We make small car ignition parts and still gauge the thread of one long square nut by hand.
We want a stand-alone automatic thread check machine that takes loose nuts and sorts good from bad.

1. Quantity: ten machines a year for our plants. Price aim: 45,000 dollars each.
2. Part: zinc-plated steel, 22 x 15 x 15 mm, edges chamfered 2 mm, 27 g. A left-hand thread Tr8x3 (P1.5) runs through its length.
3. Check: the whole thread of every part, with a certified GO gauge to DIN 103-9. Reject threads that are incomplete, loose, or need more than 0.15 N m.
4. Rate: at least 450 parts an hour, two shifts, 4,000 hours a year.
5. Loading: an operator tips in loose parts, lifting them no higher than 1.35 m.
6. Unloading: good parts and rejects drop into separate bins of ours, 600 mm high. No reject may reach the good bin unnoticed.
7. Size: no more than 1.75 m long, and able to pass upright through a 950 mm doorway. No more than 400 kg.
8. Floor: not bolted down, yet steady when someone pushes with 500 N at 0.8 m height.
9. Supply: one 120 V, 60 Hz, 15 A wall socket and air at 6 bar. Dry indoor hall.
10. Safety: no hand can reach the moving parts of the test station while it runs. A stop button and any opened guard stop it.
11. Service: our fitter changes a worn gauge within ten minutes, without realigning the machine.
12. Maker: a special-machine builder that cuts, bends, welds, machines and grinds, with suppliers for castings, mouldings, printed parts, springs, heat treatment, coatings and standard automation units.

**Design reasoning**

**What the numbers ask**

450 parts an hour leaves 8 s for each part. Two shifts make 1.8 million parts a year, so every surface that locates or grips a part must be hard. The thread's lead is 3 mm: a 22 mm part needs over seven turns in and as many out. Forces are small. The difficulty lies in presenting each part squarely and never losing track of a bad one.

**A straight line, with the gauge along it**

| Choice | Taken | Rejected, and why |
|---|---|---|
| Gauge direction | Level, along the line | Vertical: parts travel lengthwise, so each would need a quarter turn |
| Transfer | Two grippers, one pitch of 145 mm | One gripper: handling takes 6.0 s instead of 3.4 s, the cycle 9.6 s, so 375 parts an hour |
| Test nests | One fixture | Indexing dial: several hardened nests, each to be lined up with the gauge |
| Motion | Air, with one servo on the gauge | Servos throughout: the price aim speaks against paying for positions that end stops give |
| Chute | 35 degrees | 25 degrees: the same 412 mm drop needs 295 mm more length, about 1.85 m overall |
| Cabinet | 150 mm deep, behind the frame | 400 mm deep: overall depth about 1,095 mm, too wide for the door |

A vibrating bowl lines the parts up, and a vibrating track carries them to an end nest. The 460 mm track holds 20 parts, over two minutes' work. One gripper takes the new part while the other takes the tested one. After the transfer, a single air valve opens both: the new part is in the fixture and the old one drops into the chute.

The cycle is 2.9 s of clamping and testing, 0.4 s to withdraw, 3.4 s of handling and 0.3 s for the gate: 7.0 s.

**Keeping vibration and weight in their place**

The table is a braced frame of 50 x 3 mm tube with two separate plates. Only the station half needs a true face, so it is 19.5 mm ground steel. The feeder half is 30 mm aluminium. Together they weigh about 78 kg. One 30 mm steel plate would weigh 157 kg and use most of the margin to 400 kg.

The bowl stands on rubber feet and three packs of two leaning leaves. At 0.2 degrees of twist, a leaf's ends shift 0.395 mm. Over 91.6 mm of free length, 3 x 206,000 x 3 x 0.395 / 91.6² gives 87 MPa. The twist also bends the leaf edgewise, which adds about 46 MPa. It isn't yet shown that spring steel bears the total of 133 MPa for the 860 million swings of a year: the fatigue limit at the clamped, laser-cut ends, where the leaves can fret, must be worked out before release. The estimated 63 Hz resonance is to be tuned by changing leaves.

**Letting only lengthwise parts out**

The track in the bowl leans towards the wall. At the selector its edge lies 11 mm from the wall. The weight of a lengthwise part acts 8.5 mm from the wall and stays on; that of a part lying across acts 11.8 mm out and topples it. A wiper and a pin remove parts that stand up or ride on others.

**Holding the part clear of grippers and gauge**

The grippers need the space above the fixture and the gauge needs its right side. The clamp therefore comes from the front, down a 55 degree slope, and pushes the part down and back at once. Of the 120 N needed, 98 N presses the part onto its seat and 69 N against the pocket's rear wall. The pocket's walls and the jaw's notch keep it from turning with the gauge.

Clamp and fixture share one column cap, so the clamp's force closes there and does not bend the column.

**Finding the thread, then judging it**

The part may sit 0.15 mm off centre in its pocket. A bought holder with 0.5 mm of radial float lets the gauge find it. The gauge runs 23 mm to the part and 26 mm through: 8.7 turns in 0.9 s, or 580 rpm. Motor current shows tightness. A linear encoder shows depth, and also the play when the gauge is pushed and pulled.

The feed cylinder pulls 60 mm below the spindle. Its 40 N makes 2.4 N m, or 53 N at each end of a 45 mm runner on a rail unit rated at 3.72 kN.

| Axis | Needs | Drive gives |
|---|---|---|
| Transfer | About 8 N to move 5 kg | 188 N |
| Lift, each | About 13 N for 1 kg | 141 N upwards |
| Gripper | 1.3 N to carry 0.1 kg | 8 N of grip at friction 0.1 and 40 N a jaw |
| Clamp | 120 N | 188 N |
| Gauge turn | 0.15 N m | 0.32 N m continuous |
| Gate | About 0.04 N m | 1.5 N m |

**A gate that rests on reject**

At rest the flap crosses the main lane and sends parts into the branch. It must swing 30 degrees to pass a good one. The second gripper opens only after the gate reports its place. A sensor in the branch confirms each reject, and the cycle stops if none passes.

**Materials and processes for ten a year**

Castings would need patterns that ten machines cannot repay. Cut and welded steel does the same work.

| Family | Material | Process and what it asks |
|---|---|---|
| Frame, columns, stand | Mild steel | Sawn or cut, welded; feet and precision seats milled afterwards |
| Bowl | Stainless steel, polyurethane lining | Spun floor, rolled wall, track coiled from flat bar |
| Springs | Spring steel | Flat leaves, laser-cut, with bare clamped ends |
| Nest, fixture, jaw, fingers | Tool steel | Milled, hardened and ground |
| Gauge head | Aluminium; 42CrMo4 spindle and spacers | Sawn or cut, bored; turned |
| Chutes, flap | Stainless sheet, 2 mm | Cut, the chutes also folded; sliding faces stay unpainted |
| Guard | Polycarbonate, 6 mm | Routed, one pane also bent; fixed panes have wide holes with rubber-faced washers |

Slides, cylinders, grippers, servo, valves, sensors and the certified gauge are bought.

**Lines, assembly and service**

Tubes and leads arch from the rear column to the carriage in a spiral wrap, with loops for the lifts. The mains supply, controller and servo drive sit in the rear cabinet.

The frame is levelled and gets its two table plates first. The feet of nest, columns and gauge stand each drop over two dowels, one in a hole and one in a slot, so they return to their places. Column, gauge stand, nest and transfer follow, then the feeders, chutes, cabinet and guard. The gauge has a 4 mm shank in a collet and changes without moving the head.

The guard has a fixed pane on top, since an arm could reach down over a rim at 1,650 mm. A gap of 35 mm above the table would let a hand under, so the front pane laps 10 mm over the station plate's edge. The left, rear and side panes end 20 mm or less above the table.

Check valves hold clamp and lifts when the air is dumped, but leave them under pressure. Each check block has a release screw that empties both sides of the piston at once; otherwise the fuller side would drive it. With the dump valve locked off, a screwdriver reaches the screws from outside, through holes in the rear pane. The lifts sink when vented, so the fitter lowers or props them first, then shuts the guard.

**Check against the brief**

| Target | Verdict |
|---|---|
| Ten a year | Met: no piece needs a casting pattern or mould |
| Price | Not costed, which must be done against the 45,000 dollars before release; air axes, welded plate and one ground half-table serve it |
| Part | To be tested in feeder, nest and fixture |
| Thread check | To be tested; bearing drag is included in the motor current, so limits need known good and bad parts |
| 450 an hour | To be tested; the planned 7.0 s gives 514 |
| 4,000 hours | To be tested; leaf stress is about 133 MPa, with the fatigue limit still to be set against it |
| Loading height | Met: rim at 1,208 mm, limit 1,350 mm |
| 600 mm bins | Met for height: lowest curtain edge about 650 mm when it hangs plumb. The outlets are about 200 mm apart, which limits the bins' width |
| No unnoticed reject | To be tested |
| Length, doorway | Met: about 1,560 mm long of 1,750 mm, and 845 mm deep for a 950 mm doorway |
| 400 kg | To be weighed; estimate 300 kg, and even 342 kg would pass |
| 500 N push | To be tested; 400 N m against roughly 700 N m from its weight. Not to slide, the steel feet need a friction of at least 0.17 on the floor |
| Supply | Met: 4.2 A at 120 V, 7.4 A at the servo's peak, from a 15 A socket; air at 6 bar |
| No reach into the station | Missed: the guard is notched at the chute and open from there to the stand, and the gauge head slides outside it under a hood open below and at its end; see below |
| Stop circuit | To be tested; check valves keep air in clamp and lifts, so they hold but stay under pressure until their release screws are turned |
| Gauge change | To be timed; the reach down through the door is awkward |

The weight of a crosswise part acts under 1 mm beyond the selector's edge, and the lining's thickness affects that. It needs trimming with real parts.

**Next to be drawn**

The model that follows has neither of these yet, and both hold up its release. The gauge change must be timed with both in place.

1. A fixed cover over the chute's head and notch that reaches from the front pane to the stand. Its shape has to follow the sloping chute and close the gaps above and below the front post's arm, and a jammed part must still be within the fitter's reach once it is off.
2. A fixed casing round the gauge head. It has to leave room for the 50 mm stroke and the leads that move with it, let the gate's tubes past below the motor, and keep the motor cool.

design.py (build123d, millimetres) builds the pieces and their assembly, and ends with product, the parts list, where each made piece names the folder of its shop programs. Its other words: bodies: what moves as one, the first standing still; joins: how the copies of a body hold; joints: a tree, each at 0 in the pose drawn; springs: their two ends; cables: drawn only; order: each copy with the way it comes from, and how far; show: about six seconds of the product at work; yearly: how many are made in a year; spec: the ratings, loads, sizes and flows of such a product; drives: what moves each axis; tools: tool points with their payload. Part 1 of 6:

FILE: design.py
"""Automated thread check machine: bowl and inline feeder, two-gripper transfer, clamp, gauge spindle and sorting chute."""

from dataclasses import dataclass
from math import atan, ceil, cos, degrees, radians, sin, sqrt, tan

from build123d import *


UP, DOWN, FRONT, REAR, LEFT, RIGHT = (0, 0, 1), (0, 0, -1), (0, -1, 0), (0, 1, 0), (-1, 0, 0), (1, 0, 0)
CUT = Mode.SUBTRACT
STANDING = (Align.CENTER, Align.CENTER, Align.MIN)
CORNER = (Align.MIN, Align.MIN, Align.MIN)
SIDES = (-1, 1)

# Standard parts, by thread size
CAP, BUTTON, SUNK, GRUB, ELBOW, THROTTLE = "ISO4762", "ISO7380", "ISO10642", "ISO4026", "elbow", "throttle"
PITCH = {3: 0.5, 4: 0.7, 5: 0.8, 6: 1, 8: 1.25, 10: 1.5, 12: 1.75}
CLEARANCE = {3: 3.4, 4: 4.5, 5: 5.5, 6: 6.6, 8: 9, 10: 11, 12: 13.5}
CAP_HEAD = {3: (5.5, 2.5), 4: (7, 3), 5: (8.5, 4), 6: (10, 5), 8: (13, 6), 10: (16, 8)}  # diameter, key
BUTTON_HEAD = {3: (5.7, 1.65, 2), 4: (7.6, 2.2, 2.5), 5: (9.5, 2.75, 3), 6: (10.5, 3.3, 4)}  # diameter, height, key
SUNK_KEY = {3: 2, 4: 2.5, 5: 3, 6: 4, 8: 5}
SUNK_HEAD = 2.24  # head diameter over thread size
COUNTERBORE = {3: 6, 4: 8, 5: 10, 6: 11}
RIVET_NUT, RIVET_HEAD = {4: (6, 10), 5: (7, 10.5), 6: (9, 12.5), 8: (11, 15)}, 1.5  # countersunk blind rivet nuts: hole, length as set
CLINCH_NUT = {4: (5.4, 7.9), 5: (6.4, 8.7)}  # self-clinching nuts: hole, body
DOWEL_D, DOWEL_L, FOOT_DOWEL_D, FOOT_DOWEL_L, HOUSING_DOWEL_D, HOUSING_DOWEL_L = 5, 20, 8, 28, 4, 12
DOWEL_FIT = 0.02  # a dowel's hole is so much under size where it is pressed in, and over size where it slips
DOWEL_SLOT = 1  # a foot's second dowel stands in a slot, so much longer than wide, which points at the first
EDGE_BREAK = 0.5  # where a hand meets a piece that is too long to tumble
SPARE_HOLE = 5.5
DRILL_POINT = 0.3  # length of a 118 degree point over the drill's diameter
PORT, PORT_L, ELBOW_Z, ELBOW_L, AIR_TUBE = 5, 4, 9, 16, 4  # M5 push-in elbows for 4 mm tube


def facing(way, x=0, y=0, z=0):
    """A place whose z points along way; on an upright face its y points up."""
    across = Vector(UP).cross(Vector(way))
    return Plane((x, y, z), x_dir=across if across.length > 1e-6 else RIGHT, z_dir=way).location


@dataclass(eq=False)
class Screws:
    """A hole series: like screws, the thickness that they clamp, and their places on each copy of what they hold."""
    standard: str
    d: int
    length: int
    grip: float
    copies: list

    @property
    def places(self):
        return [place for copy in self.copies for place in copy]


SERIES = []


def screws(standard, d, length, grip, way, points, frames=(Location(),), spin=0):
    """Screws whose heads bear at points and look along way, repeated in each of frames; spin aims an elbow."""
    spins = spin if isinstance(spin, tuple) else [spin] * len(frames)
    SERIES.append(Screws(standard, d, length, grip, [[frame * facing(way, *point) * Rot(0, 0, turn) for point in points] for frame, turn in zip(frames, spins)]))
    return SERIES[-1]


# ---------------------------------------------------------------- Table
TUBE, TUBE_WALL, VENT = 50, 3, 4
TABLE_L, TABLE_D = 1200, 556
LEG_Z, LEG_L = 95.5, 685
FRAME_TOP = LEG_Z + LEG_L
RAIL_L, CROSS_L = TABLE_L - 2 * TUBE, TABLE_D - 2 * TUBE
BRACE_RUN = 500  # the braces stand at 45 degrees
BRACE_L = BRACE_RUN * sqrt(2)
FOOT_PLATE_T, FOOT_THREAD, FOOT_D, FOOT_STUD = 10, 12, 64, 112
FEEDER_L, FEEDER_T, STATION_T = 605, 30, 19.5  # the station plate is ground from 20
FEEDER_Z, STATION_Z = FRAME_TOP + FEEDER_T, FRAME_TOP + STATION_T
LEG_X, LEG_Y = (TUBE / 2, TABLE_L - TUBE / 2), (TUBE / 2, TABLE_D - TUBE / 2)
LOW_Z, TOP_Z = LEG_Z + TUBE / 2, FRAME_TOP - TUBE / 2
LEGS_AT = [Pos(x, y, LEG_Z) for x in LEG_X for y in LEG_Y]
FRONT_RAIL_AT, REAR_RAIL_AT = (facing(RIGHT, TUBE, y, TOP_Z) for y in LEG_Y)
LOW_FRONT_RAIL_AT, LOW_REAR_RAIL_AT = (facing(RIGHT, TUBE, y, LOW_Z) for y in LEG_Y)
CROSS_RAILS_AT = [facing(REAR, x, TUBE, z) for x in LEG_X for z in (LOW_Z, TOP_Z)]
BRACES_AT = [facing((side, 0, 1), TABLE_L / 2 - side * RAIL_L / 2, y, FRAME_TOP - TUBE - BRACE_RUN) for y in LEG_Y for side in SIDES]
FEEDER_PLATE_AT, STATION_PLATE_AT = Pos(0, 0, FRAME_TOP), Pos(FEEDER_L, 0, FRAME_TOP)
CABLE_HOLE_D, CABLE_HOLE = 11, (591, 60)
FEEDER_PLATE_SCREWS = screws(SUNK, 8, 45, FEEDER_T, UP, [(x, y, FEEDER_Z) for x in (120, 480) for y in LEG_Y])
STATION_PLATE_SCREWS = screws(SUNK, 8, 35, STATION_T, UP, [(x, y, STATION_Z) for x in (630, 1110) for y in LEG_Y])

# ---------------------------------------------------------------- The part and its line through the machine
PART_L, PART_W, PART_H, PART_EDGE = 22, 15, 15, 2  # the customer's long square nut
THREAD_D, THREAD_PITCH, THREAD_STARTS, THREAD_DEPTH = 8, 1.5, 2, 0.9  # Tr8x3 (P1.5), left hand
THREAD_LEAD = THREAD_PITCH * THREAD_STARTS
THREAD_PITCH_D, THREAD_CREST_GAP = THREAD_D - THREAD_PITCH / 2, 0.15  # ISO 2904: the nut's least pitch diameter, and its room over the screw's crests
LINE_Y, LINE_Z = 182, 1150
SEAT_Z = LINE_Z - PART_H / 2
PICK_X, TRANSFER_STROKE = 633, 145
TEST_X = PICK_X + TRANSFER_STROKE
TRACK_GAP = 1.5  # between one track and the next

# ---------------------------------------------------------------- Bowl feeder; z from the feeder plate
BOWL = Pos(153, 352, FEEDER_Z)
BOWL_TWIST = 0.2
BOWL_ARMS = [BOWL * Rot(0, 0, 112 + 120 * k) for k in range(3)]
PAD_T, PAD_W, PAD_FROM, PAD_TO, PAD_SCREW_R = 5, 44, 120, 192, 178
BUFFER_D, BUFFER_H, BUFFER_R = 25, 20, 138
BASE_R, BASE_T, BASE_Z = 163, 40, PAD_T + BUFFER_H
BASE_WINDOW_D, BASE_WINDOW_R, TOOLING_D, TOOLING_R = 64, 96, 6.6, 146
DRIVE_H, PACK_R, PACK_LEAN, PACK_BLOCK = 147, 100, 28, 40  # spring packs under the cover; they throw the parts at 21 degrees on the spiral
BOWL_LEAD = PACK_R * tan(radians(PACK_LEAN))  # the bowl's rise for a radian of twist
LEAF_W, LEAF_T, LEAF_L, LEAF_BAR_T, LEAF_BAR_H, LEAF_GAP = 25, 3, 140, 6, 24, 1.5  # two bare leaves a pack, between spacers, ring at 63 Hz; leaves are changed to tune it
DRIVE_Z = BASE_Z + BASE_T
PLATEN_R, PLATEN_T, PLATEN_Z = 120, 12, DRIVE_Z + DRIVE_H
CORE_L, CORE_W, MAGNET_FOOT, MAGNET_FOOT_L, ARMATURE_H, MAGNET_GAP, MAGNET_SHIM = 76, 50, 8, 106, 28, 1, 2  # the shims are picked to set the gap
COVER_T, COVER_TOP_R, COVER_HOLE_R, COVER_Z, COVER_H, COVER_SKIRT = 1.5, 138, 124, 216, 192, 51
COVER_R, CONE_H, SEAM_ANGLE, SEAM_W, SEAM_L = BASE_R + 0.2, COVER_H - COVER_SKIRT, 182, 14, 136
BOWL_R, BOWL_WALL, BOWL_H, BOWL_BOTTOM_T, BOWL_Z = 148, 3, 174, 5, PLATEN_Z + PLATEN_T
HUB_D, HUB_H, FLOOR_T, FLOOR_R, BOWL_DOWEL = 50, 16, 1.5, 122, (0, -60)
SPIRAL_W, SPIRAL_T, SPIRAL_PITCH, SPIRAL_TURNS, SPIRAL_SLOPE, SPIRAL_BANK = 20, 3, 46, 3, 3.1, 7  # banked, so that the parts lean on the wall
BANK_SIN, BANK_COS, SPIRAL_RISE = sin(radians(SPIRAL_BANK)), cos(radians(SPIRAL_BANK)), SPIRAL_PITCH / 360
SPIRAL_Z, SPIRAL_SUNK = BOWL_Z + BOWL_BOTTOM_T - (SPIRAL_T * BANK_COS + SPIRAL_W * BANK_SIN) / 2, 44  # its first 44 degrees rise out of a notch in the bottom
SPIRAL_R = BOWL_R - BOWL_WALL - SPIRAL_W / 2 - 0.2
EXIT_FROM, EXIT_TO, EXIT_Z, EXIT_H = 98, 132, 360, 26
WIPER_T, WIPER_ANGLE, WIPER_SWEEP, WIPER_REACH, WIPER_RISE, WIPER_SHIFT = 3, -50, 54, 14, 17.5, 38
SELECTOR_FROM, SELECTOR_TO, SELECTOR_W, SELECTOR_SHIFT = 10, 32, 10, 4  # its edge is 11 from the wall; a part's weight acts 8.5 from the wall lengthwise, and 11.8 across
SELECTOR_R, SPIRAL_SWEEP = SPIRAL_R + SELECTOR_SHIFT * BANK_COS, 360 * SPIRAL_TURNS - EXIT_TO + SELECTOR_FROM
DEFLECTOR_R, DEFLECTOR_T, DEFLECTOR_H, DEFLECTOR_ANGLE, DEFLECTOR_SWEEP, DEFLECTOR_SLOPE, DEFLECTOR_Z = 147, 2, 16, 96, 40, 1.3, 363.3
EXIT_CENTRE = Rot(0, 0, 210) * Pos(38, 0, 0) * Rot(0, 0, -210)  # of the arc along which deflector and kerb lead the parts out at 15 degrees
BAND_FROM, BAND_TO, BAND_H, BAND_T = -30, 98, 28, 1.5
CLIP_FROM, CLIP_TO, CLIP_H, HEIGHT_PIN_ANGLE, HEIGHT_PIN_D, HEIGHT_PIN_L = 20, 42, 12, 39, 3, 24
CLIP_R = BOWL_R - BOWL_WALL - 2 * BAND_T
LEDGE_TILT, LEDGE_T, LEDGE_IN, LEDGE_OUT, LEDGE_FROM, LEDGE_TAIL = 5, 3, 148.8, 184, 96, 7
LEDGE_TO, LEDGE_STEP, FENCE_R, FENCE_T, FENCE_H = 270, 0.8, 178, 3, 28  # the parts step down on to the track
KERB_IN, KERB_OUT, KERB_T, KERB_FROM, KERB_LEAD = 150, 160.5, 6, 134, 20
GUIDE_FROM, GUIDE_T, GUIDE_H, GUIDE_RISE = 211, 2, 26, 8
APRON_FROM, APRON_H, EDGING_H = 204, 24, 7
PACKS = [arm * Pos(PACK_R, 0, DRIVE_Z + DRIVE_H / 2) for arm in BOWL_ARMS]
PACK_FEET, PACK_HEADS = PACKS, [pack * Rot(180, 0, 0) for pack in PACKS]
PACK_DROP = (DRIVE_H - PACK_BLOCK) / 2
PACK_HALF = LEAF_T + 1.5 * LEAF_GAP  # from the pack's middle to a seat
LEAF_SPAN = (PACK_DROP - PACK_HALF * sin(radians(PACK_LEAN))) / cos(radians(PACK_LEAN))
LEAN = Rot(PACK_LEAN, 0, 0)
SPRING_BLOCKS_AT = [end * Pos(0, LEAF_SPAN * sin(radians(PACK_LEAN)) - PACK_HALF * cos(radians(PACK_LEAN)), -PACK_DROP) * facing(FRONT) for end in PACK_FEET + PACK_HEADS]
BOWL_SPRINGS_AT = [pack * LEAN * facing(REAR, 0, y, 0) for pack in PACKS for y in (LEAF_GAP - PACK_HALF, LEAF_GAP / 2)]
BOWL_SPACERS_AT = [end * LEAN * facing(REAR, 0, y, -LEAF_SPAN) for end in PACK_FEET + PACK_HEADS for y in (-PACK_HALF, -LEAF_GAP / 2)]
BOWL_BARS_AT = [end * LEAN * facing(REAR, 0, PACK_HALF - LEAF_GAP, -LEAF_SPAN) for end in PACK_FEET + PACK_HEADS]
PADS_AT = [arm * Pos(BUFFER_R, 0, 0) for arm in BOWL_ARMS]
BOWL_BASE_AT, PLATEN_AT = BOWL * Pos(0, 0, BASE_Z), BOWL * Pos(0, 0, PLATEN_Z)
BOWL_MAGNET_AT, BOWL_ARMATURE_AT = BOWL * Pos(0, 0, DRIVE_Z + MAGNET_SHIM), BOWL * Pos(0, 0, PLATEN_Z - ARMATURE_H)
MAGNET_SHIMS_AT = [BOWL * Rot(0, 0, turn) * Pos((MAGNET_FOOT_L - CORE_W) / 2, 0, DRIVE_Z) for turn in (0, 180)]
BOWL_COVER_AT = BOWL * facing(DOWN, 0, 0, COVER_Z)
SEAM_AT = BOWL * Rot(0, 0, SEAM_ANGLE) * Pos((COVER_TOP_R + COVER_R) / 2, 0, COVER_Z - CONE_H / 2) * Rot(0, -degrees(atan((COVER_R - COVER_TOP_R) / CONE_H)), 0) * facing(RIGHT, COVER_T)
BOWL_AT = BOWL * Pos(0, 0, BOWL_Z)
BOWL_HUB_AT = BOWL_AT * Pos(0, 0, BOWL_BOTTOM_T)
BOWL_FLOOR_AT = BOWL_HUB_AT * facing(DOWN, 0, 0, HUB_H)
SPIRAL_AT = BOWL * Pos(0, 0, SPIRAL_Z) * Rot(0, 0, EXIT_TO)
SELECTOR_AT, EXIT_TRACK_AT, WIPER_AT = (BOWL * Rot(0, 0, angle) * Pos(0, 0, SPIRAL_Z + SPIRAL_TURNS * SPIRAL_PITCH - (EXIT_TO - angle) * SPIRAL_RISE) * lift for angle, lift in (
    (SELECTOR_FROM, Pos(0, 0, -SELECTOR_SHIFT * BANK_SIN)), (SELECTOR_TO, Location()), (WIPER_ANGLE, Pos(0, 0, SPIRAL_T / 2 + WIPER_RISE) * Rot(SPIRAL_SLOPE, 0, 0))))
DEFLECTOR_AT = BOWL * EXIT_CENTRE * Pos(0, 0, DEFLECTOR_Z) * Rot(0, 0, DEFLECTOR_ANGLE) * Rot(DEFLECTOR_SLOPE, 0, 0)
BAND_AT = BOWL_AT * Pos(0, 0, BOWL_H - BAND_H)
CLIP_AT = BOWL_AT * Pos(0, 0, BOWL_H - CLIP_H)
HEIGHT_PIN_AT = BOWL_AT * Rot(0, 0, HEIGHT_PIN_ANGLE) * Pos(CLIP_R - HEIGHT_PIN_D / 2 - 0.02, 0, BOWL_H - HEIGHT_PIN_L)
LEDGE_AT = BOWL * Pos(0, 0, SEAT_Z + LEDGE_STEP - FEEDER_Z + (BOWL.position.Y - LINE_Y) * tan(radians(LEDGE_TILT))) * Rot(LEDGE_TILT, 0, 0)
GUIDES_AT = [LEDGE_AT * Rot(0, 0, turn) * Pos(0, 0, GUIDE_RISE) for turn in (0, -90)]
APRON_AT, EDGING_AT = LEDGE_AT * Pos(0, 0, -LEDGE_T - APRON_H), LEDGE_AT * Pos(0, 0, -LEDGE_T)
BUFFER_SCREWS = screws(SUNK, 6, 10, PAD_T, DOWN, [(0, 0, 0)], PADS_AT)
PAD_SCREWS = screws(CAP, 6, 20, PAD_T, UP, [(PAD_SCREW_R, 0, PAD_T)], BOWL_ARMS)
LEAF_FOOT_SCREWS, LEAF_HEAD_SCREWS = (screws(CAP, 10, 30, 2 * (LEAF_T + LEAF_GAP) + LEAF_BAR_T, UP, [(0, 0, LEAF_BAR_T)], bars) for bars in (BOWL_BARS_AT[:3], BOWL_BARS_AT[3:]))
BOWL_MAGNET_SCREWS = screws(CAP, 6, 20, MAGNET_FOOT + MAGNET_SHIM, UP, [(side * 46, 0, MAGNET_FOOT) for side in SIDES], [BOWL_MAGNET_AT])
BOWL_ARMATURE_SCREWS = screws(SUNK, 6, 25, PLATEN_T, UP, [(side * 25, 0, PLATEN_T) for side in SIDES], [PLATEN_AT])
COVER_SCREWS = screws(BUTTON, 4, 10, COVER_T + 0.2, RIGHT, [(COVER_R + COVER_T, 0, DRIVE_Z - 7)], [arm * Rot(0, 0, 85) for arm in BOWL_ARMS])
BOWL_WASHER_AT = BOWL_HUB_AT * Pos(0, 0, HUB_H + FLOOR_T)
BOWL_SCREW = screws(CAP, 10, 35, BOWL_BOTTOM_T + HUB_H + FLOOR_T + 2, UP, [(0, 0, 2)], [BOWL_WASHER_AT])
BAND_SCREWS = screws(BUTTON, 3, 5, BAND_T + 0.05, LEFT, [(BOWL_R - BOWL_WALL - BAND_T - 0.05, 0, BAND_H / 2)], [BAND_AT * Rot(0, 0, a) for a in (-15, 83)])
CLIP_SCREWS = screws(BUTTON, 3, 6, 2 * BAND_T + 0.05, LEFT, [(CLIP_R - 0.05, 0, CLIP_H / 2)], [CLIP_AT * Rot(0, 0, a) for a in (24, 31)])
GUIDE_SCREWS = screws(BUTTON, 3, 5, GUIDE_T, RIGHT, [(FENCE_R + FENCE_T + GUIDE_T, 0, 16)], [guide * Rot(0, 0, 242 + 20 * k) for guide in GUIDES_AT for k in (-1, 0, 1)])

# ---------------------------------------------------------------- Inline feeder and track
INLINE_X, INLINE_Y, INLINE_LEAN, INLINE_STROKE = 401, 141, 10, 0.4
TRACK_L, TRACK_W, TRACK_H, TRACK_RAIL_T, TRACK_RAIL_H = 460, 16, 32, 3, 46
TRACK_X, TRACK_Z = BOWL.position.X + LEDGE_TAIL + TRACK_GAP, SEAT_Z - TRACK_H
DECK_L, DECK_W, DECK_T = 250, 100, 12
BAR_L, BAR_T, INLINE_BASE_W, INLINE_H = 217, 25, 90, 116
INLINE_Z = TRACK_Z - DECK_T - INLINE_H / 2
BAR_RISE = (INLINE_H - BAR_T) / 2
BAR_SHIFT = BAR_RISE * tan(radians(INLINE_LEAN))
INLINE_LEAF_T, INLINE_LEAF_L, INLINE_CLAMP_T, INLINE_CLAMP_H = 2, 112, 8, 18  # the leaves ring at 61 Hz; their ends and seats are left bare of paint
SIDE_COVER_L, SIDE_COVER_H, SIDE_COVER_T, PLUG_D, PLUG_HOLE = 244, 97, 3, 38, 32
MASS_X, MASS_L, MASS_W, MASS_T, MASS_PLATE_T = 409, 318, 130, 40, 10
MASS_Z = INLINE_Z - INLINE_H / 2 - MASS_T
RISER_FOOT_T, RISER_FOOT_W, RISER_FOOT_L, RISER_LEG_H, RISER_T = 6, 30, 180, 81, 12
RISER_Z = FEEDER_Z + RISER_FOOT_T + RISER_LEG_H
MOUNT_THREAD, MOUNT_STUD, NUT_M8_H = 8, 40, 6.8
MOUNTS = [(MASS_X + a * 118, INLINE_Y + b * 48) for a in SIDES for b in SIDES]
COIL_L, COIL_W, COIL_H, KEEPER_T, KEEPER_H, KEEPER_GAP = 70, 60, 50, 18, 55, 1.5
COIL_FOOT_FROM, COIL_FOOT_W, COIL_FOOT_T, COIL_SLOT = 42, 88, 6, 4  # the magnet slides on its slots to set the gap
CORD_X, CORD_Y, CORD_NOTCH = 412, 106, 12  # the magnet's cord passes under the side cover and rises through a notch in the base
RISER_FEET_AT = [Pos(MASS_X + side * (MASS_L - RISER_T) / 2, INLINE_Y, FEEDER_Z) for side in SIDES]
RISER_LEGS_AT = [foot * facing(RIGHT, -RISER_T / 2, 0, RISER_FOOT_T) for foot in RISER_FEET_AT]
RISER_TOP_AT, MASS_AT = Pos(MASS_X, INLINE_Y, RISER_Z), Pos(MASS_X, INLINE_Y, MASS_Z)
P_CLIP_T, P_CLIP_W, P_CLIP_CORD, P_CLIP_REACH = 1.2, 10, 6, 11
P_CLIP_AT = facing(DOWN, 372, 92, MASS_Z) * Rot(0, 0, -90)
INLINE_BASE_AT = Pos(INLINE_X + BAR_SHIFT, INLINE_Y, INLINE_Z - BAR_RISE)
INLINE_TOP_AT = Pos(INLINE_X - BAR_SHIFT, INLINE_Y, INLINE_Z + BAR_RISE)
INLINE_SPRINGS_AT = [Pos(INLINE_X + side * BAR_L / 2, INLINE_Y, INLINE_Z) * Rot(0, -INLINE_LEAN, 0) * facing((side, 0, 0), side * LEAF_GAP) for side in SIDES]
INLINE_CLAMPS_AT = [leaf * Pos(0, end * BAR_RISE / cos(radians(INLINE_LEAN)), INLINE_LEAF_T) for end in SIDES for leaf in INLINE_SPRINGS_AT]
INLINE_SPACERS_AT = [clamp * Pos(0, 0, -INLINE_LEAF_T - LEAF_GAP) for clamp in INLINE_CLAMPS_AT]
INLINE_MAGNET_AT = Pos(INLINE_X + KEEPER_GAP, INLINE_Y, INLINE_Z - BAR_RISE + BAR_T / 2)
INLINE_ARMATURE_AT = Pos(INLINE_X - KEEPER_T, INLINE_Y, INLINE_Z + BAR_RISE - BAR_T / 2 - KEEPER_H)
DECK_AT = Pos(INLINE_X - BAR_SHIFT, INLINE_Y, TRACK_Z - DECK_T)
SIDE_COVERS_AT = [facing(FRONT, INLINE_X - 1.5, y, TRACK_Z - DECK_T - 1 - SIDE_COVER_H / 2) for y in (INLINE_Y - DECK_W / 2, INLINE_Y + DECK_W / 2 + SIDE_COVER_T)]
PLUG_SPOT = (10, -2)
PLUGS_AT = [SIDE_COVERS_AT[0] * Pos(*PLUG_SPOT, SIDE_COVER_T), SIDE_COVERS_AT[1] * facing(DOWN, *PLUG_SPOT, 0)]
TRACK_AT = Pos(TRACK_X, LINE_Y, TRACK_Z)
TRACK_RAILS_AT = [facing(FRONT, TRACK_X, y, TRACK_Z) for y in (LINE_Y - TRACK_W / 2, LINE_Y + TRACK_W / 2 + TRACK_RAIL_T)]
FIBRE_X, FIBRE_THREAD, FIBRE_BRACKET_W, FIBRE_BRACKET_L, FIBRE_BRACKET_T = 218, 4, 10, 56, 3
FIBRE_BRACKETS_AT = [facing((0, side, 0), FIBRE_X, LINE_Y + side * (TRACK_W / 2 + TRACK_RAIL_T), LINE_Z) for side in SIDES]
FIBRES_AT = [bracket * Pos(0, 0, FIBRE_BRACKET_T) for bracket in FIBRE_BRACKETS_AT]
RISER_SCREWS = screws(CAP, 6, 20, RISER_FOOT_T, UP, [(0, side * 80, RISER_FOOT_T) for side in SIDES], RISER_FEET_AT)
MASS_SCREWS = screws(CAP, 8, 55, MASS_T, DOWN, [(side * 70, 0, 0) for side in SIDES], [MASS_AT])
INLINE_FOOT_SCREWS, INLINE_HEAD_SCREWS = (screws(CAP, 6, 25, LEAF_GAP + INLINE_LEAF_T + INLINE_CLAMP_T, UP, [(k * 32, 0, INLINE_CLAMP_T) for k in (-1, 0, 1)], bars) for bars in (INLINE_CLAMPS_AT[:2], INLINE_CLAMPS_AT[2:]))
LEAF_WEIGHT = screws(CAP, 6, 10, INLINE_LEAF_T, UP, [(0, 0, INLINE_LEAF_T)], INLINE_SPRINGS_AT[:1])  # with its nut, it trims the tuning
INLINE_MAGNET_SCREWS = screws(CAP, 6, 16, COIL_FOOT_T, UP, [((COIL_FOOT_FROM + COIL_L) / 2, side * 37, COIL_FOOT_T) for side in SIDES], [INLINE_MAGNET_AT])
P_CLIP_SCREW = screws(BUTTON, 4, 10, 2 * P_CLIP_T, UP, [(P_CLIP_REACH, 0, 2 * P_CLIP_T)], [P_CLIP_AT])
INLINE_ARMATURE_SCREWS = screws(SUNK, 6, 35, BAR_T, UP, [(KEEPER_T / 2, side * 20, KEEPER_H + BAR_T) for side in SIDES], [INLINE_ARMATURE_AT])
DECK_SCREWS = screws(CAP, 5, 20, DECK_T, UP, [((k - 1.5) * 54, y, DECK_T) for k in range(4) for y in (-33, 14)], [DECK_AT])
TRACK_SCREWS = screws(SUNK, 5, 20, DECK_T, DOWN, [(k * 100, LINE_Y - INLINE_Y, 0) for k in (-1, 0, 1)], [DECK_AT])
TRACK_HOLES = [(22.5 + 83 * k, 8) for k in range(6)]
FRONT_RAIL_SCREWS = screws(BUTTON, 4, 10, TRACK_RAIL_T, UP, [(x, z, TRACK_RAIL_T) for x, z in TRACK_HOLES], TRACK_RAILS_AT[:1])
REAR_RAIL_SCREWS = screws(BUTTON, 4, 10, TRACK_RAIL_T, DOWN, [(x, z, 0) for x, z in TRACK_HOLES], TRACK_RAILS_AT[1:])
FRONT_COVER_SCREWS, REAR_COVER_SCREWS = (screws(BUTTON, 5, 12, SIDE_COVER_T, (0, side, 0), [(x, side * (DECK_W / 2 + SIDE_COVER_T), 0) for x in (-66, 0, 66)], [INLINE_TOP_AT]) for side in SIDES)
LABEL_SPOTS = [(-23, 0), (-17, -34)]
LABEL_SCREWS = [screws(BUTTON, 3, 4, 0, way, [(x, y, z) for x, y in LABEL_SPOTS], [cover]) for cover, way, z in zip(SIDE_COVERS_AT, (UP, DOWN), (SIDE_COVER_T, 0))]

# ---------------------------------------------------------------- End nest on its post
NEST_T, NEST_BACK, NEST_W, NEST_H, NEST_TONGUE_T, NEST_TONGUE_H, POCKET_DEPTH, POCKET_R = 20, 15, 38, 15, 6, 20, 5, 1.6
NEST_FOOT_W, NEST_FOOT_L, NEST_FOOT_T, NEST_FOOT_Y = 28, 150, 12, 85
POST_TOE, POST_TOE_H, POST_KNEE = 56, 22, 190
NEST_AT = Pos(PICK_X, LINE_Y, SEAT_Z + POCKET_DEPTH - NEST_H)
POST_H = NEST_AT.position.Z - STATION_Z - NEST_FOOT_T
NEST_FOOT_AT = Pos(PICK_X, NEST_FOOT_Y, STATION_Z)
NEST_POST_AT = facing(RIGHT, PICK_X - NEST_T / 2, LINE_Y - NEST_W / 2 + NEST_TONGUE_T, STATION_Z + NEST_FOOT_T)
NEST_SCREWS = screws(CAP, 4, 16, NEST_TONGUE_T, FRONT, [(side * 5, -NEST_W / 2, -NEST_TONGUE_H / 2) for side in SIDES], [NEST_AT])
NEST_POST_SCREWS = screws(SUNK, 6, 25, NEST_FOOT_T, DOWN, [(0, y, 0) for y in (55, 100)], [NEST_FOOT_AT])
NEST_FOOT_SCREWS = screws(CAP, 8, 25, NEST_FOOT_T, UP, [(0, y, NEST_FOOT_T) for y in (13, NEST_FOOT_L - 13)], [NEST_FOOT_AT])

# ---------------------------------------------------------------- Front column, fixture and clamp
FOOT_T, RIB_T, SLAB_T = 12, 12, 15  # feet, column cap, ramp, slide beam and rail seat are milled after welding, and left bare of paint
COLUMN = Pos(TEST_X, 0, STATION_Z)
COLUMN_FOOT_W, COLUMN_FOOT_L, COLUMN_FOOT_Y = 144, 180, 5
COLUMN_Y, COLUMN_H, WEB_W, CROSS_W, CROSS_CHAMFER = 37, 298, 58, 124, 22
CAP_W, CAP_L, CAP_Y, CLAMP_BASE_L = 80, 210, 1, 110
CAP_Z = FOOT_T + COLUMN_H
COLUMN_FOOT_AT, COLUMN_TUBE_AT = COLUMN * Pos(0, COLUMN_FOOT_Y, 0), COLUMN * Pos(0, COLUMN_Y, FOOT_T)
COLUMN_WEB_AT = COLUMN * facing(RIGHT, -RIB_T / 2, COLUMN_Y + TUBE / 2, FOOT_T)
COLUMN_CROSS_AT = COLUMN * facing(FRONT, 0, COLUMN_Y + TUBE / 2 + WEB_W + RIB_T, FOOT_T)
COLUMN_CAP_AT, CLAMP_BASE_AT = COLUMN * Pos(0, CAP_Y, CAP_Z), COLUMN * Pos(0, CAP_Y, CAP_Z + SLAB_T)
KEEP_W, KEEP_L, KEEP_H = 20, 24, 20
KEEPS_AT = [COLUMN * Pos(side * (COLUMN_FOOT_W + KEEP_W) / 2, 158, 0) for side in SIDES]
FIXTURE_W, FIXTURE_FRONT, FIXTURE_BACK, FIXTURE_T, BOSS_L, BOSS_W = 66, 67, 28, 15, 29, 30
END_PLAY, SIDE_PLAY, LEAD_IN, LEAD_IN_ANGLE = 0.8, 0.3, 1.5, 30  # the part's pocket
FIXTURE_AT = Pos(TEST_X, LINE_Y, STATION_Z + CAP_Z + SLAB_T)
FIXTURE_SEAT = SEAT_Z - FIXTURE_AT.position.Z
FIXTURE_DOWELS = [(22, 18), (-22, -30)]
CLAMP_SLOPE, CLAMP_STROKE, CLAMP_TRAVEL = 55, 80, 75  # the jaw meets the part with 5 mm of the stroke in hand
SLOPE_SIN, SLOPE_COS = sin(radians(CLAMP_SLOPE)), cos(radians(CLAMP_SLOPE))
SLOPE = Plane((TEST_X, LINE_Y, LINE_Z), x_dir=LEFT, z_dir=(0, SLOPE_SIN, SLOPE_COS)).location  # y runs uphill from the part
RAMP_W, RAMP_FROM, RAMP_TO, RAMP_DROP = 75, 45, 260, 28
CLAMP_POST, CLAMP_POST_Y, GUSSET_T, GUSSET_W = 40, 38, 10, 50
CLAMP_BASE_TOP = STATION_Z + CAP_Z + 2 * SLAB_T
RAMP_OVER_POST = LINE_Z - CLAMP_BASE_TOP + ((LINE_Y - CLAMP_POST_Y) * SLOPE_SIN - RAMP_DROP - SLAB_T) / SLOPE_COS
CLAMP_POST_AT = Pos(TEST_X, CLAMP_POST_Y, CLAMP_BASE_TOP)
GUSSET_AT = CLAMP_POST_AT * facing(RIGHT, -GUSSET_T / 2, CLAMP_POST / 2, 0)
RAMP_AT = SLOPE * Pos(0, RAMP_FROM, -RAMP_DROP - SLAB_T)
NOSE_BLOCK_T, NOSE_BLOCK_TOP, NOSE_D, NOSE_L, NOSE_NUT_H = 12, 22, 22, 20, 7
NOSE_BLOCK_AT = SLOPE * facing(REAR, 0, RAMP_TO, 0)
CLAMP_CYLINDER_AT = SLOPE * facing(FRONT, 0, RAMP_TO + NOSE_BLOCK_T, 0)
CLAMP_BORE, CLAMP_BODY_L, CLAMP_CAP_D, CLAMP_CAP_L, CLAMP_ROD, CLAMP_ROD_OUT = 20, 140, 28, 22, 8, 44
GUIDE_L, GUIDE_W, GUIDE_RAIL_H, GUIDE_TOP, RUNNER_L, RUNNER_W = 125, 12, 8, 13, 45, 27  # miniature profile rail, size 12
GUIDE_HOLES, RUNNER_HOLES = [(k * 25, 0, 3.5) for k in range(-2, 3)], [(a * 10, b * 10) for a in SIDES for b in SIDES]
CLAMP_RUNNER_Y = 185
CLAMP_GUIDE_AT = SLOPE * Pos(0, CLAMP_RUNNER_Y - CLAMP_STROKE / 2, -RAMP_DROP) * Rot(0, 0, 90)
CLAMP_RUNNER_AT = CLAMP_GUIDE_AT * Pos(CLAMP_STROKE / 2, 0, 0)
RAM_W, RAM_H, RAM_FROM, RAM_SHOULDER, RAM_TO = 28, 22, -45, -17, 25
RAM_AT = SLOPE * Pos(0, CLAMP_RUNNER_Y, GUIDE_TOP - RAMP_DROP)
CLAMP_JOINT = (CLAMP_ROD, 21, 26, 14)  # floating joint: thread, body diameter, body length, stud length
CLAMP_JOINT_AT = RAM_AT * facing(REAR, 0, RAM_TO, RAMP_DROP - GUIDE_TOP)
JAW_T, JAW_BELOW, JAW_ABOVE, JAW_LIP, JAW_CHIN = 8, 9, 7, 8, 6
JAW_AT = SLOPE * facing(RIGHT, -JAW_T / 2, CLAMP_TRAVEL, 0)
COLUMN_SCREWS = screws(CAP, 8, 25, FOOT_T, UP, [(side * 57, y, FOOT_T) for side in SIDES for y in (17, 105)], [COLUMN])
KEEP_SCREWS = screws(CAP, 8, 35, KEEP_H, UP, [(0, 0, KEEP_H)], KEEPS_AT)
CLAMP_FRONT_SCREWS = screws(CAP, 8, 30, SLAB_T, UP, [(side * 28, 11, SLAB_T) for side in SIDES], [CLAMP_BASE_AT])
CLAMP_REAR_SCREWS = screws(CAP, 8, 30, SLAB_T, DOWN, [(side * 28, 96, 0) for side in SIDES], [COLUMN_CAP_AT])
FIXTURE_SCREWS = screws(CAP, 6, 20, FIXTURE_T - 6.5, UP, [(-x, y, FIXTURE_T - 6.5) for x, y in FIXTURE_DOWELS], [FIXTURE_AT])
NOSE_BLOCK_SCREWS = screws(CAP, 6, 25, NOSE_BLOCK_T, UP, [(side * 25, -RAMP_DROP - SLAB_T / 2, NOSE_BLOCK_T) for side in SIDES], [NOSE_BLOCK_AT])
CLAMP_GUIDE_SCREWS = screws(CAP, 3, 10, 3.5, UP, GUIDE_HOLES, [CLAMP_GUIDE_AT])
RAM_SCREWS = screws(CAP, 3, 25, RAM_H, UP, [(x, y, RAM_H) for x, y in RUNNER_HOLES], [RAM_AT])
JAW_SCREWS = screws(CAP, 4, 16, JAW_T, UP, [(CLAMP_RUNNER_Y - CLAMP_TRAVEL + y, -1, JAW_T) for y in (-38, -25)], [JAW_AT])
CLAMP_PORTS = screws(THROTTLE, PORT, PORT_L, 0, RIGHT, [(CLAMP_CAP_D / 2 - 1, 0, z) for z in (-CLAMP_CAP_L / 2, CLAMP_CAP_L / 2 - CLAMP_BODY_L)], [CLAMP_CYLINDER_AT * Rot(0, 0, 180)])

# ---------------------------------------------------------------- Rear column and transfer
MAST_X, MAST_Y, MAST, MAST_WALL, MAST_H, MAST_CAP_T = 772, 310, 70, 4, 647, 6
MAST_FOOT_W, MAST_FOOT_FRONT, MAST_FOOT_BACK = 168, 115, 50
MAST_FACE = MAST_Y - MAST / 2
MAST_FOOT_AT, MAST_AT = Pos(MAST_X, MAST_Y, STATION_Z), Pos(MAST_X, MAST_Y, STATION_Z + FOOT_T)
MAST_CAP_AT = MAST_AT * Pos(0, 0, MAST_H)
SLIDE_X, SLIDE_Z, SLIDE_L, SLIDE_H, SLIDE_END, SLIDE_T, SLIDE_BODY_T, BEAM_T = 575, 1415, 394, 90, 22, 42, 28, 20
SLIDE_TABLE_L, SLIDE_TOP, SLIDE_BORE = SLIDE_L - 2 * SLIDE_END - TRANSFER_STROKE, 43, 20
BEAM_AT = facing(FRONT, SLIDE_X, MAST_FACE, SLIDE_Z)
SLIDE_AT = BEAM_AT * Pos(0, 0, BEAM_T)
ARM_X, ARM_Z, ARM_L, ARM_H, ARM_T, SHELF_D, SHELF_T = 610, 1165, 197, 40, 10, 55, 5
ARM_AT = facing(FRONT, ARM_X, MAST_FACE, ARM_Z)
ARM_SHELF_AT = Pos(ARM_X, MAST_FACE, ARM_Z + ARM_H - SHELF_T)
EYE_PLATE_W, EYE_PLATE_L, EYE_PLATE_T, EYE_PLATE_Y = 42, 70, 5, 212
EYE_PLATE_AT = Pos(PICK_X + 2, EYE_PLATE_Y, ARM_Z - EYE_PLATE_T)
EYE_W, EYE_L, EYE_H = 30, 36, 26
EYE_AT = Pos(PICK_X, EYE_PLATE_Y + 28, ARM_Z - EYE_PLATE_T - EYE_H)
VALVE_PLATE_L, VALVE_PLATE_H, VALVE_PLATE_T = 150, 110, 8
VALVE_PLATE_AT = facing(REAR, MAST_X + 45, MAST_Y + MAST / 2, 1300)
VALVES, VALVE_PITCH, ISLAND_H, ISLAND_T = 7, 14, 70, 46
ISLAND_AT = VALVE_PLATE_AT * Pos(0, 0, VALVE_PLATE_T)
CHECKED_VALVES, CHECK_H = (2, 4, 6), 20  # pilot-operated check valves shut the air in on both sides of clamp and lifts
CHECKS_AT = [ISLAND_AT * Pos((k - (VALVES - 1) / 2) * VALVE_PITCH, ISLAND_H / 2, 0) for k in CHECKED_VALVES]
RELEASE_D, RELEASE_HOLE = 8, 10  # each check block's release screw, and the screwdriver's way to it through the rear pane
RELEASES_AT = [check * Pos(0, CHECK_H / 2, ISLAND_T) for check in CHECKS_AT]
HUB_W, HUB_L, HUB_T, HUB_PORTS = 30, 96, 18, 10
SENSOR_HUB_AT = VALVE_PLATE_AT * facing(DOWN, -42, 0, 0)
CARRIAGE_L, CARRIAGE_H, CARRIAGE_T = 237, 86, 12
CARRIAGE_AT = facing(FRONT, PICK_X + TRANSFER_STROKE / 2, MAST_FACE - BEAM_T - SLIDE_TOP, SLIDE_Z)
LIFT_W, LIFT_T, LIFT_H, LIFT_Z, LIFT_STROKE, LIFT_BORE = 83, 36, 137, 1373, 100, 20
LIFT_ROD, LIFT_ROD_PITCH, LIFT_ROD_OUT, LIFT_PLATE_T, LIFT_PLATE_GAP, PISTON_H = 10, 54, 30, 10, 5, 12
LIFTS_AT = [Pos(x, LINE_Y, LIFT_Z) for x in (PICK_X, TEST_X)]
ADAPTER_L, ADAPTER_W, ADAPTER_T = 70, 44, 12
ADAPTERS_AT = [lift * Pos(0, 0, -LIFT_PLATE_GAP - LIFT_PLATE_T - ADAPTER_T) for lift in LIFTS_AT]
GRIPPER_T, GRIPPER_W, GRIPPER_H, GRIPPER_GUIDE_W, GRIPPER_GUIDE_H = 28, 42, 53, 50, 9
GRIP_STROKE, GRIP_TRAVEL = 5, 3  # each finger meets the part with 2 mm of the stroke in hand
GRIP_JAW_T, GRIP_JAW_W, GRIP_JAW_H, GRIP_OPEN = 8, 10, 20, 11
GRIPPERS_AT = [adapter * Pos(0, 0, -GRIPPER_H - GRIPPER_GUIDE_H) for adapter in ADAPTERS_AT]
GRIP_JAWS_AT = [gripper * Rot(0, 0, turn) for gripper in GRIPPERS_AT for turn in (0, 180)]
FINGER_W, FINGER_T, FINGER_L = 8, 4, 35
FINGERS_AT = [jaw * facing(RIGHT, -FINGER_W / 2, GRIP_OPEN + GRIP_JAW_T, -GRIP_JAW_H) for jaw in GRIP_JAWS_AT]
TEE_W, TEE_H, TEE_T, TEE_PITCH = 50, 46, 18, 20
TEE_AT = CARRIAGE_AT * Pos(0, 0, CARRIAGE_T)
MAST_SCREWS = screws(CAP, 8, 25, FOOT_T, UP, [(side * 71, y, FOOT_T) for side in SIDES for y in (-103, 22)], [MAST_FOOT_AT])
SLIDE_SCREWS = screws(CAP, 6, 50, SLIDE_T - 6.5, UP, [(x, side * 32, SLIDE_T - 6.5) for x in (SLIDE_END / 2, SLIDE_L - SLIDE_END / 2) for side in SIDES], [SLIDE_AT])
BEAM_END_SCREWS = screws(BUTTON, 5, 8, 0, LEFT, [(0, side * 20, BEAM_T / 2) for side in SIDES], [BEAM_AT])
CARRIAGE_SCREWS = screws(CAP, 5, 12, CARRIAGE_T - 5.5, UP, [(a * 18, b * 33, CARRIAGE_T - 5.5) for a in SIDES for b in SIDES], [CARRIAGE_AT])
LIFT_SCREWS = screws(CAP, 5, 40, LIFT_T - 5.5, FRONT, [(side * 14, 5.5 - LIFT_T / 2, z) for side in SIDES for z in (17, 62)], LIFTS_AT)
ADAPTER_SCREWS = screws(CAP, 5, 20, ADAPTER_T, DOWN, [(side * 25, side * 9, 0) for side in SIDES], ADAPTERS_AT)
GRIPPER_SCREWS = screws(CAP, 5, 14, ADAPTER_T - 5.5, UP, [(0, side * 14, ADAPTER_T - 5.5) for side in SIDES], ADAPTERS_AT)
FINGER_SCREWS = screws(CAP, 3, 10, FINGER_T, REAR, [(0, GRIP_OPEN + GRIP_JAW_T + FINGER_T, z) for z in (-6.5, -15)], GRIP_JAWS_AT)
TEE_SCREWS = screws(CAP, 4, 25, TEE_T, UP, [(side * 20, 0, TEE_T) for side in SIDES], [TEE_AT])
EYE_PLATE_SCREWS = screws(CAP, 4, 12, EYE_PLATE_T, DOWN, [(side * 14, MAST_FACE - ARM_T / 2 - EYE_PLATE_Y, 0) for side in SIDES], [EYE_PLATE_AT])
EYE_SCREWS = screws(BUTTON, 4, 12, EYE_PLATE_T, UP, [(side * 9, -8, EYE_H + EYE_PLATE_T) for side in SIDES], [EYE_AT])
ISLAND_SCREWS = screws(CAP, 5, 16, 10, UP, [(side * 58, 0, 10) for side in SIDES], [ISLAND_AT])
SENSOR_HUB_SCREWS = screws(CAP, 4, 12, 6, UP, [(0, side * (HUB_L / 2 - 5), 6) for side in SIDES], [SENSOR_HUB_AT])
SLIDE_PORTS = [screws(THROTTLE, PORT, PORT_L, 0, way, [(x, 0, 20)], [SLIDE_AT], spin=spin) for way, x, spin in ((LEFT, 0, 0), (RIGHT, SLIDE_L, 180))]
LIFT_PORTS = screws(THROTTLE, PORT, PORT_L, 0, FRONT, [(26, -LIFT_T / 2, z) for z in (12, LIFT_H - 10)], LIFTS_AT, spin=(55, 145))
GRIPPER_PORTS = screws(ELBOW, PORT, PORT_L, 0, FRONT, [(side * 7, -GRIPPER_W / 2, 46) for side in SIDES], GRIPPERS_AT, spin=90)
TEE_INLETS = screws(ELBOW, PORT, PORT_L, 0, REAR, [(side * TEE_PITCH / 2, TEE_H / 2, TEE_T / 2) for side in SIDES], [TEE_AT], spin=90)
TEE_OUTLETS = [screws(ELBOW, PORT, PORT_L, 0, UP, [(side * TEE_PITCH / 2, y, TEE_T) for side in SIDES], [TEE_AT], spin=spin) for y, spin in ((-12, 130), (10, 50))]

# ---------------------------------------------------------------- Ribbed stand and gauge unit
STAND_X, STAND_Y, STAND_L, STAND_D = 918, 22, 262, 184
WALL_X, WALL_Y, WALL_L, WALL_H, NOTCH_L, NOTCH_H = 924, 144, 248, 368, 44, 50
RIB_Y, SHORT_RIB_X, SHORT_RIB_H, TALL_RIB_X, TALL_RIB_H, RIB_CHAMFER, STAND_SHELF_D = 30, 969, 260, 1119, 358, 28, 60
RIB_D, WALL_TOP = WALL_Y - SLAB_T - RIB_Y, STATION_Z + FOOT_T + WALL_H
STAND_FOOT_AT = Pos(STAND_X, STAND_Y, STATION_Z)
STAND_WALL_AT = facing(FRONT, WALL_X, WALL_Y, STATION_Z + FOOT_T)
SHORT_RIB_AT, TALL_RIB_AT = (facing(RIGHT, x, RIB_Y, STATION_Z + FOOT_T) for x in (SHORT_RIB_X, TALL_RIB_X))
STAND_SHELF_AT = Pos(SHORT_RIB_X + RIB_T, WALL_Y - SLAB_T - STAND_SHELF_D, STATION_Z + FOOT_T + SHORT_RIB_H - RIB_T)
TAB_L, TAB_H, TAB_T, TAB_Z = 79, 25, 6, 1143
TAB_AT = facing(RIGHT, WALL_X + NOTCH_L - TAB_T, WALL_Y - TAB_L, TAB_Z)
HEAD_X, FEED_STROKE = 1030, 50
HEAD = facing(RIGHT, HEAD_X, LINE_Y, LINE_Z)  # z runs along the spindle to the motor, x to the rear
HOUSING_L, HOUSING_W, HOUSING_H, COUPLING_ROOM, SHOULDER_D, SHOULDER_L, KEY_HOLE = 100, 40, 45, 24, 19, 3, 6.5
BEARING_D, BEARING_BORE, BEARING_W, SPACER_L, INNER_SPACER_D, END_CAP_T = 22, 8, 7, 28, 11.5, 3  # 608 bearings
STACK_L = 2 * BEARING_W + SPACER_L
NIP, PRELOAD = 0.3, 0.1  # the outer rings stand proud for the cap, and the short inner spacer takes up the balls' play
SPINDLE_NOSE_D, SPINDLE_NOSE_L, COLLAR_L, SPINDLE_THREAD_L, TAIL_D, TAIL_L, SOCKET_L = 16, 31, 1, 9, 6, 19, 20
MOTOR_W, MOTOR_L, MOTOR_PILOT, MOTOR_PILOT_H, MOTOR_PCD, MOTOR_SHAFT, MOTOR_SHAFT_L = 40, 98, 30, 2.5, 46, 8, 25  # 40 mm servo flange
COUPLING_D, COUPLING_L, COUPLING_Z = 19, 26, 60
CHUCK_SHANK, CHUCK_L, COLLET_D, COLLET_L = 6, 170, 12, 20  # ER8 collet chuck
FLOAT_D, FLOAT_FROM, FLOAT_TO = 16, 45, 70  # its floating head lets the gauge find the part's axis
GAUGE_THREAD_L, GAUGE_NECK_D, GAUGE_NECK_L, GAUGE_SHANK, GAUGE_SHANK_L = 24, 5.6, 12, 4, 14  # its thread is longer than the part
CHUCK_AT = HEAD * Pos(0, 0, SOCKET_L - COLLAR_L - SPINDLE_NOSE_L - CHUCK_L)
GAUGE_AT = CHUCK_AT * Pos(0, 0, -GAUGE_THREAD_L - GAUGE_NECK_L)
MOTOR_AT = HEAD * Pos(0, 0, HOUSING_L)
SADDLE_T, SADDLE_BELOW, SADDLE_TAB_X, SADDLE_TAB_BELOW = 8, 39, 78, 78
RAIL_SEAT, RUNNER_SEAT, SEAT_PLAY = 1, 2, 0.1  # rail and runner lie against the shoulders of milled grooves
SADDLE_AT = facing(FRONT, HEAD_X, LINE_Y - HOUSING_W / 2, LINE_Z)
HOUSING_DOWELS_AT = [HEAD * facing(LEFT, -HOUSING_W / 2, side * 17.5, HOUSING_L / 2 + side * 20) for side in SIDES]
FEED_RUNNER_AT = facing(REAR, HEAD_X + HOUSING_L / 2, WALL_Y - RAIL_SEAT, LINE_Z)
FEED_GUIDE_AT = FEED_RUNNER_AT * Pos(FEED_STROKE / 2, 0, 0)
RAIL_GROOVE = (-GUIDE_L / 2 - 5, GUIDE_L / 2 + 5, -GUIDE_W / 2, GUIDE_W / 2 + SEAT_PLAY)
FEED_DROP, FEED_BORE, FEED_BODY_L, FEED_CAP_D, FEED_NOSE, FEED_ROD, FEED_ROD_OUT = 60, 10, 96, 15, 12, 4, 28
FEED_CYLINDER_AT = HEAD * Pos(0, -FEED_DROP, 0)
FEED_BLOCK_T, FEED_BLOCK_H, FEED_BLOCK_BACK, LUG_X = 12, 35, 12, 88
LUG_AT = FEED_CYLINDER_AT * Pos(0, 0, LUG_X)
FEED_JOINT, FEED_JOINT_AT = (FEED_ROD, 12, 16, 9), LUG_AT * facing(DOWN)
SCALE_L, SCALE_W, SCALE_T, SCALE_DROP, READER_L, READER_H = 100, 10, 1.5, 32, 36, 8

SCALE_AT = FEED_GUIDE_AT * Pos(0, -SCALE_DROP, RAIL_SEAT)
READER_AT = FEED_RUNNER_AT * Pos(0, -SCALE_DROP, GUIDE_TOP - RUNNER_SEAT - READER_H)
STOP_X, STOP_W, STOP_H, STOP_T = 1150, 15, 44, 12
STOP_DROP, STOP_LUG_H, STOP_LUG_T = 30, 12, 20  # the lug stands below the visor, in line with the saddle's end
STOP_BOLT, STOP_BOLT_L, STOP_HEAD, STOP_HEAD_H, STOP_PAD_T = 4, 30, 7, 3, 3  # the bolt is set so that its urethane pad brakes the saddle before the piston's end
STOP_RISE = LINE_Y - (HOUSING_W + SADDLE_T) / 2 - WALL_Y
STOP_AT = facing(REAR, STOP_X, WALL_Y, LINE_Z)
STOP_BOLT_AT = facing(RIGHT, HEAD_X + HOUSING_L, WALL_Y + STOP_RISE, LINE_Z - STOP_DROP)
HOOD_T, HOOD_D, HOOD_H = 1.5, 120, 110
HOOD_AT = facing(RIGHT, WALL_X + NOTCH_L, WALL_Y - SLAB_T + HOOD_D, WALL_TOP + HOOD_T)
VISOR_FROM, VISOR_TO, VISOR_D, VISOR_H, VISOR_T = 70, 210, 48, 46, 2
VISOR_AT = HEAD * Pos(-HOUSING_W / 2 - VISOR_T - 1.5, HOUSING_H / 2 + VISOR_T, 0)
STAND_SCREWS = screws(CAP, 8, 25, FOOT_T, UP, [(x, y, FOOT_T) for x in (14, STAND_L / 2, STAND_L - 14) for y in (13, STAND_D - 13)], [STAND_FOOT_AT])
STOP_SCREWS = screws(CAP, 5, 25, SLAB_T, FRONT, [(STOP_X, WALL_Y - SLAB_T, LINE_Z + side * 15.5) for side in SIDES])
FEED_GUIDE_SCREWS = screws(CAP, 3, 10, 3.5, UP, GUIDE_HOLES, [FEED_GUIDE_AT])
SADDLE_SINK = 3.3
SADDLE_SCREWS = screws(CAP, 3, 6, SADDLE_T - RUNNER_SEAT - SADDLE_SINK, UP, [(x, y, GUIDE_TOP + SADDLE_T - RUNNER_SEAT - SADDLE_SINK) for x, y in RUNNER_HOLES], [FEED_RUNNER_AT])
HOUSING_SCREWS = screws(CAP, 4, 45, HOUSING_W, RIGHT, [(HOUSING_W / 2, side * 16.5, z) for side in SIDES for z in (22, 78)], [HEAD])
END_CAP_SCREWS = screws(CAP, 3, 10, END_CAP_T, DOWN, [(a * 14, b * 14, -END_CAP_T) for a in SIDES for b in SIDES], [HEAD])
MOTOR_SCREWS = screws(CAP, 4, 12, 5, UP, [(side * MOTOR_PCD / sqrt(8), side * MOTOR_PCD / sqrt(8), 5) for side in SIDES], [MOTOR_AT])
CHUCK_SCREWS = screws(GRUB, 4, 5, 0, RIGHT, [(SPINDLE_NOSE_D / 2, 0, z) for z in (-26, -18)], [HEAD])
FEED_BLOCK_SCREWS = screws(CAP, 5, 60, LINE_Y - WALL_Y + FEED_BLOCK_BACK, RIGHT, [(FEED_BLOCK_BACK, side * 12, FEED_BLOCK_T / 2) for side in SIDES], [FEED_CYLINDER_AT])
LUG_SCREWS = screws(CAP, 4, 35, HOUSING_W / 2 + 10, RIGHT, [(10, side * 11, FEED_BLOCK_T / 2) for side in SIDES], [LUG_AT])
READER_SCREWS = screws(CAP, 3, 12, SADDLE_T, UP, [(side * 12, 0, READER_H + SADDLE_T) for side in SIDES], [READER_AT])
HOOD_SCREWS = screws(BUTTON, 4, 10, HOOD_T, UP, [(x, WALL_Y - SLAB_T / 2, WALL_TOP + HOOD_T) for x in (990, 1150)])
VISOR_SCREWS = screws(BUTTON, 4, 8, VISOR_T, REAR, [(side * 8, HOUSING_H / 2 + VISOR_T, 88) for side in SIDES], [HEAD])
FEED_PORTS = screws(THROTTLE, PORT, PORT_L, 0, FRONT, [(0, -FEED_CAP_D / 2, z) for z in (-6, 6 - FEED_BODY_L)], [FEED_CYLINDER_AT], spin=0)

# Two dowels locate each stand on the station plate
FOOT_DOWELS = {"Nest foot": [NEST_FOOT_AT * Pos(0, y, 0) for y in (37, 118)], "Column foot": [COLUMN * Pos(side * 57, 160, 0) for side in SIDES],
               "Mast foot": [MAST_FOOT_AT * Pos(side * 71, -40, 0) for side in SIDES], "Stand foot": [STAND_FOOT_AT * Pos(STAND_L / 2 + side * 80, STAND_D - 13, 0) for side in SIDES]}
FOOT_DOWELS_AT = [place for pair in FOOT_DOWELS.values() for place in pair]
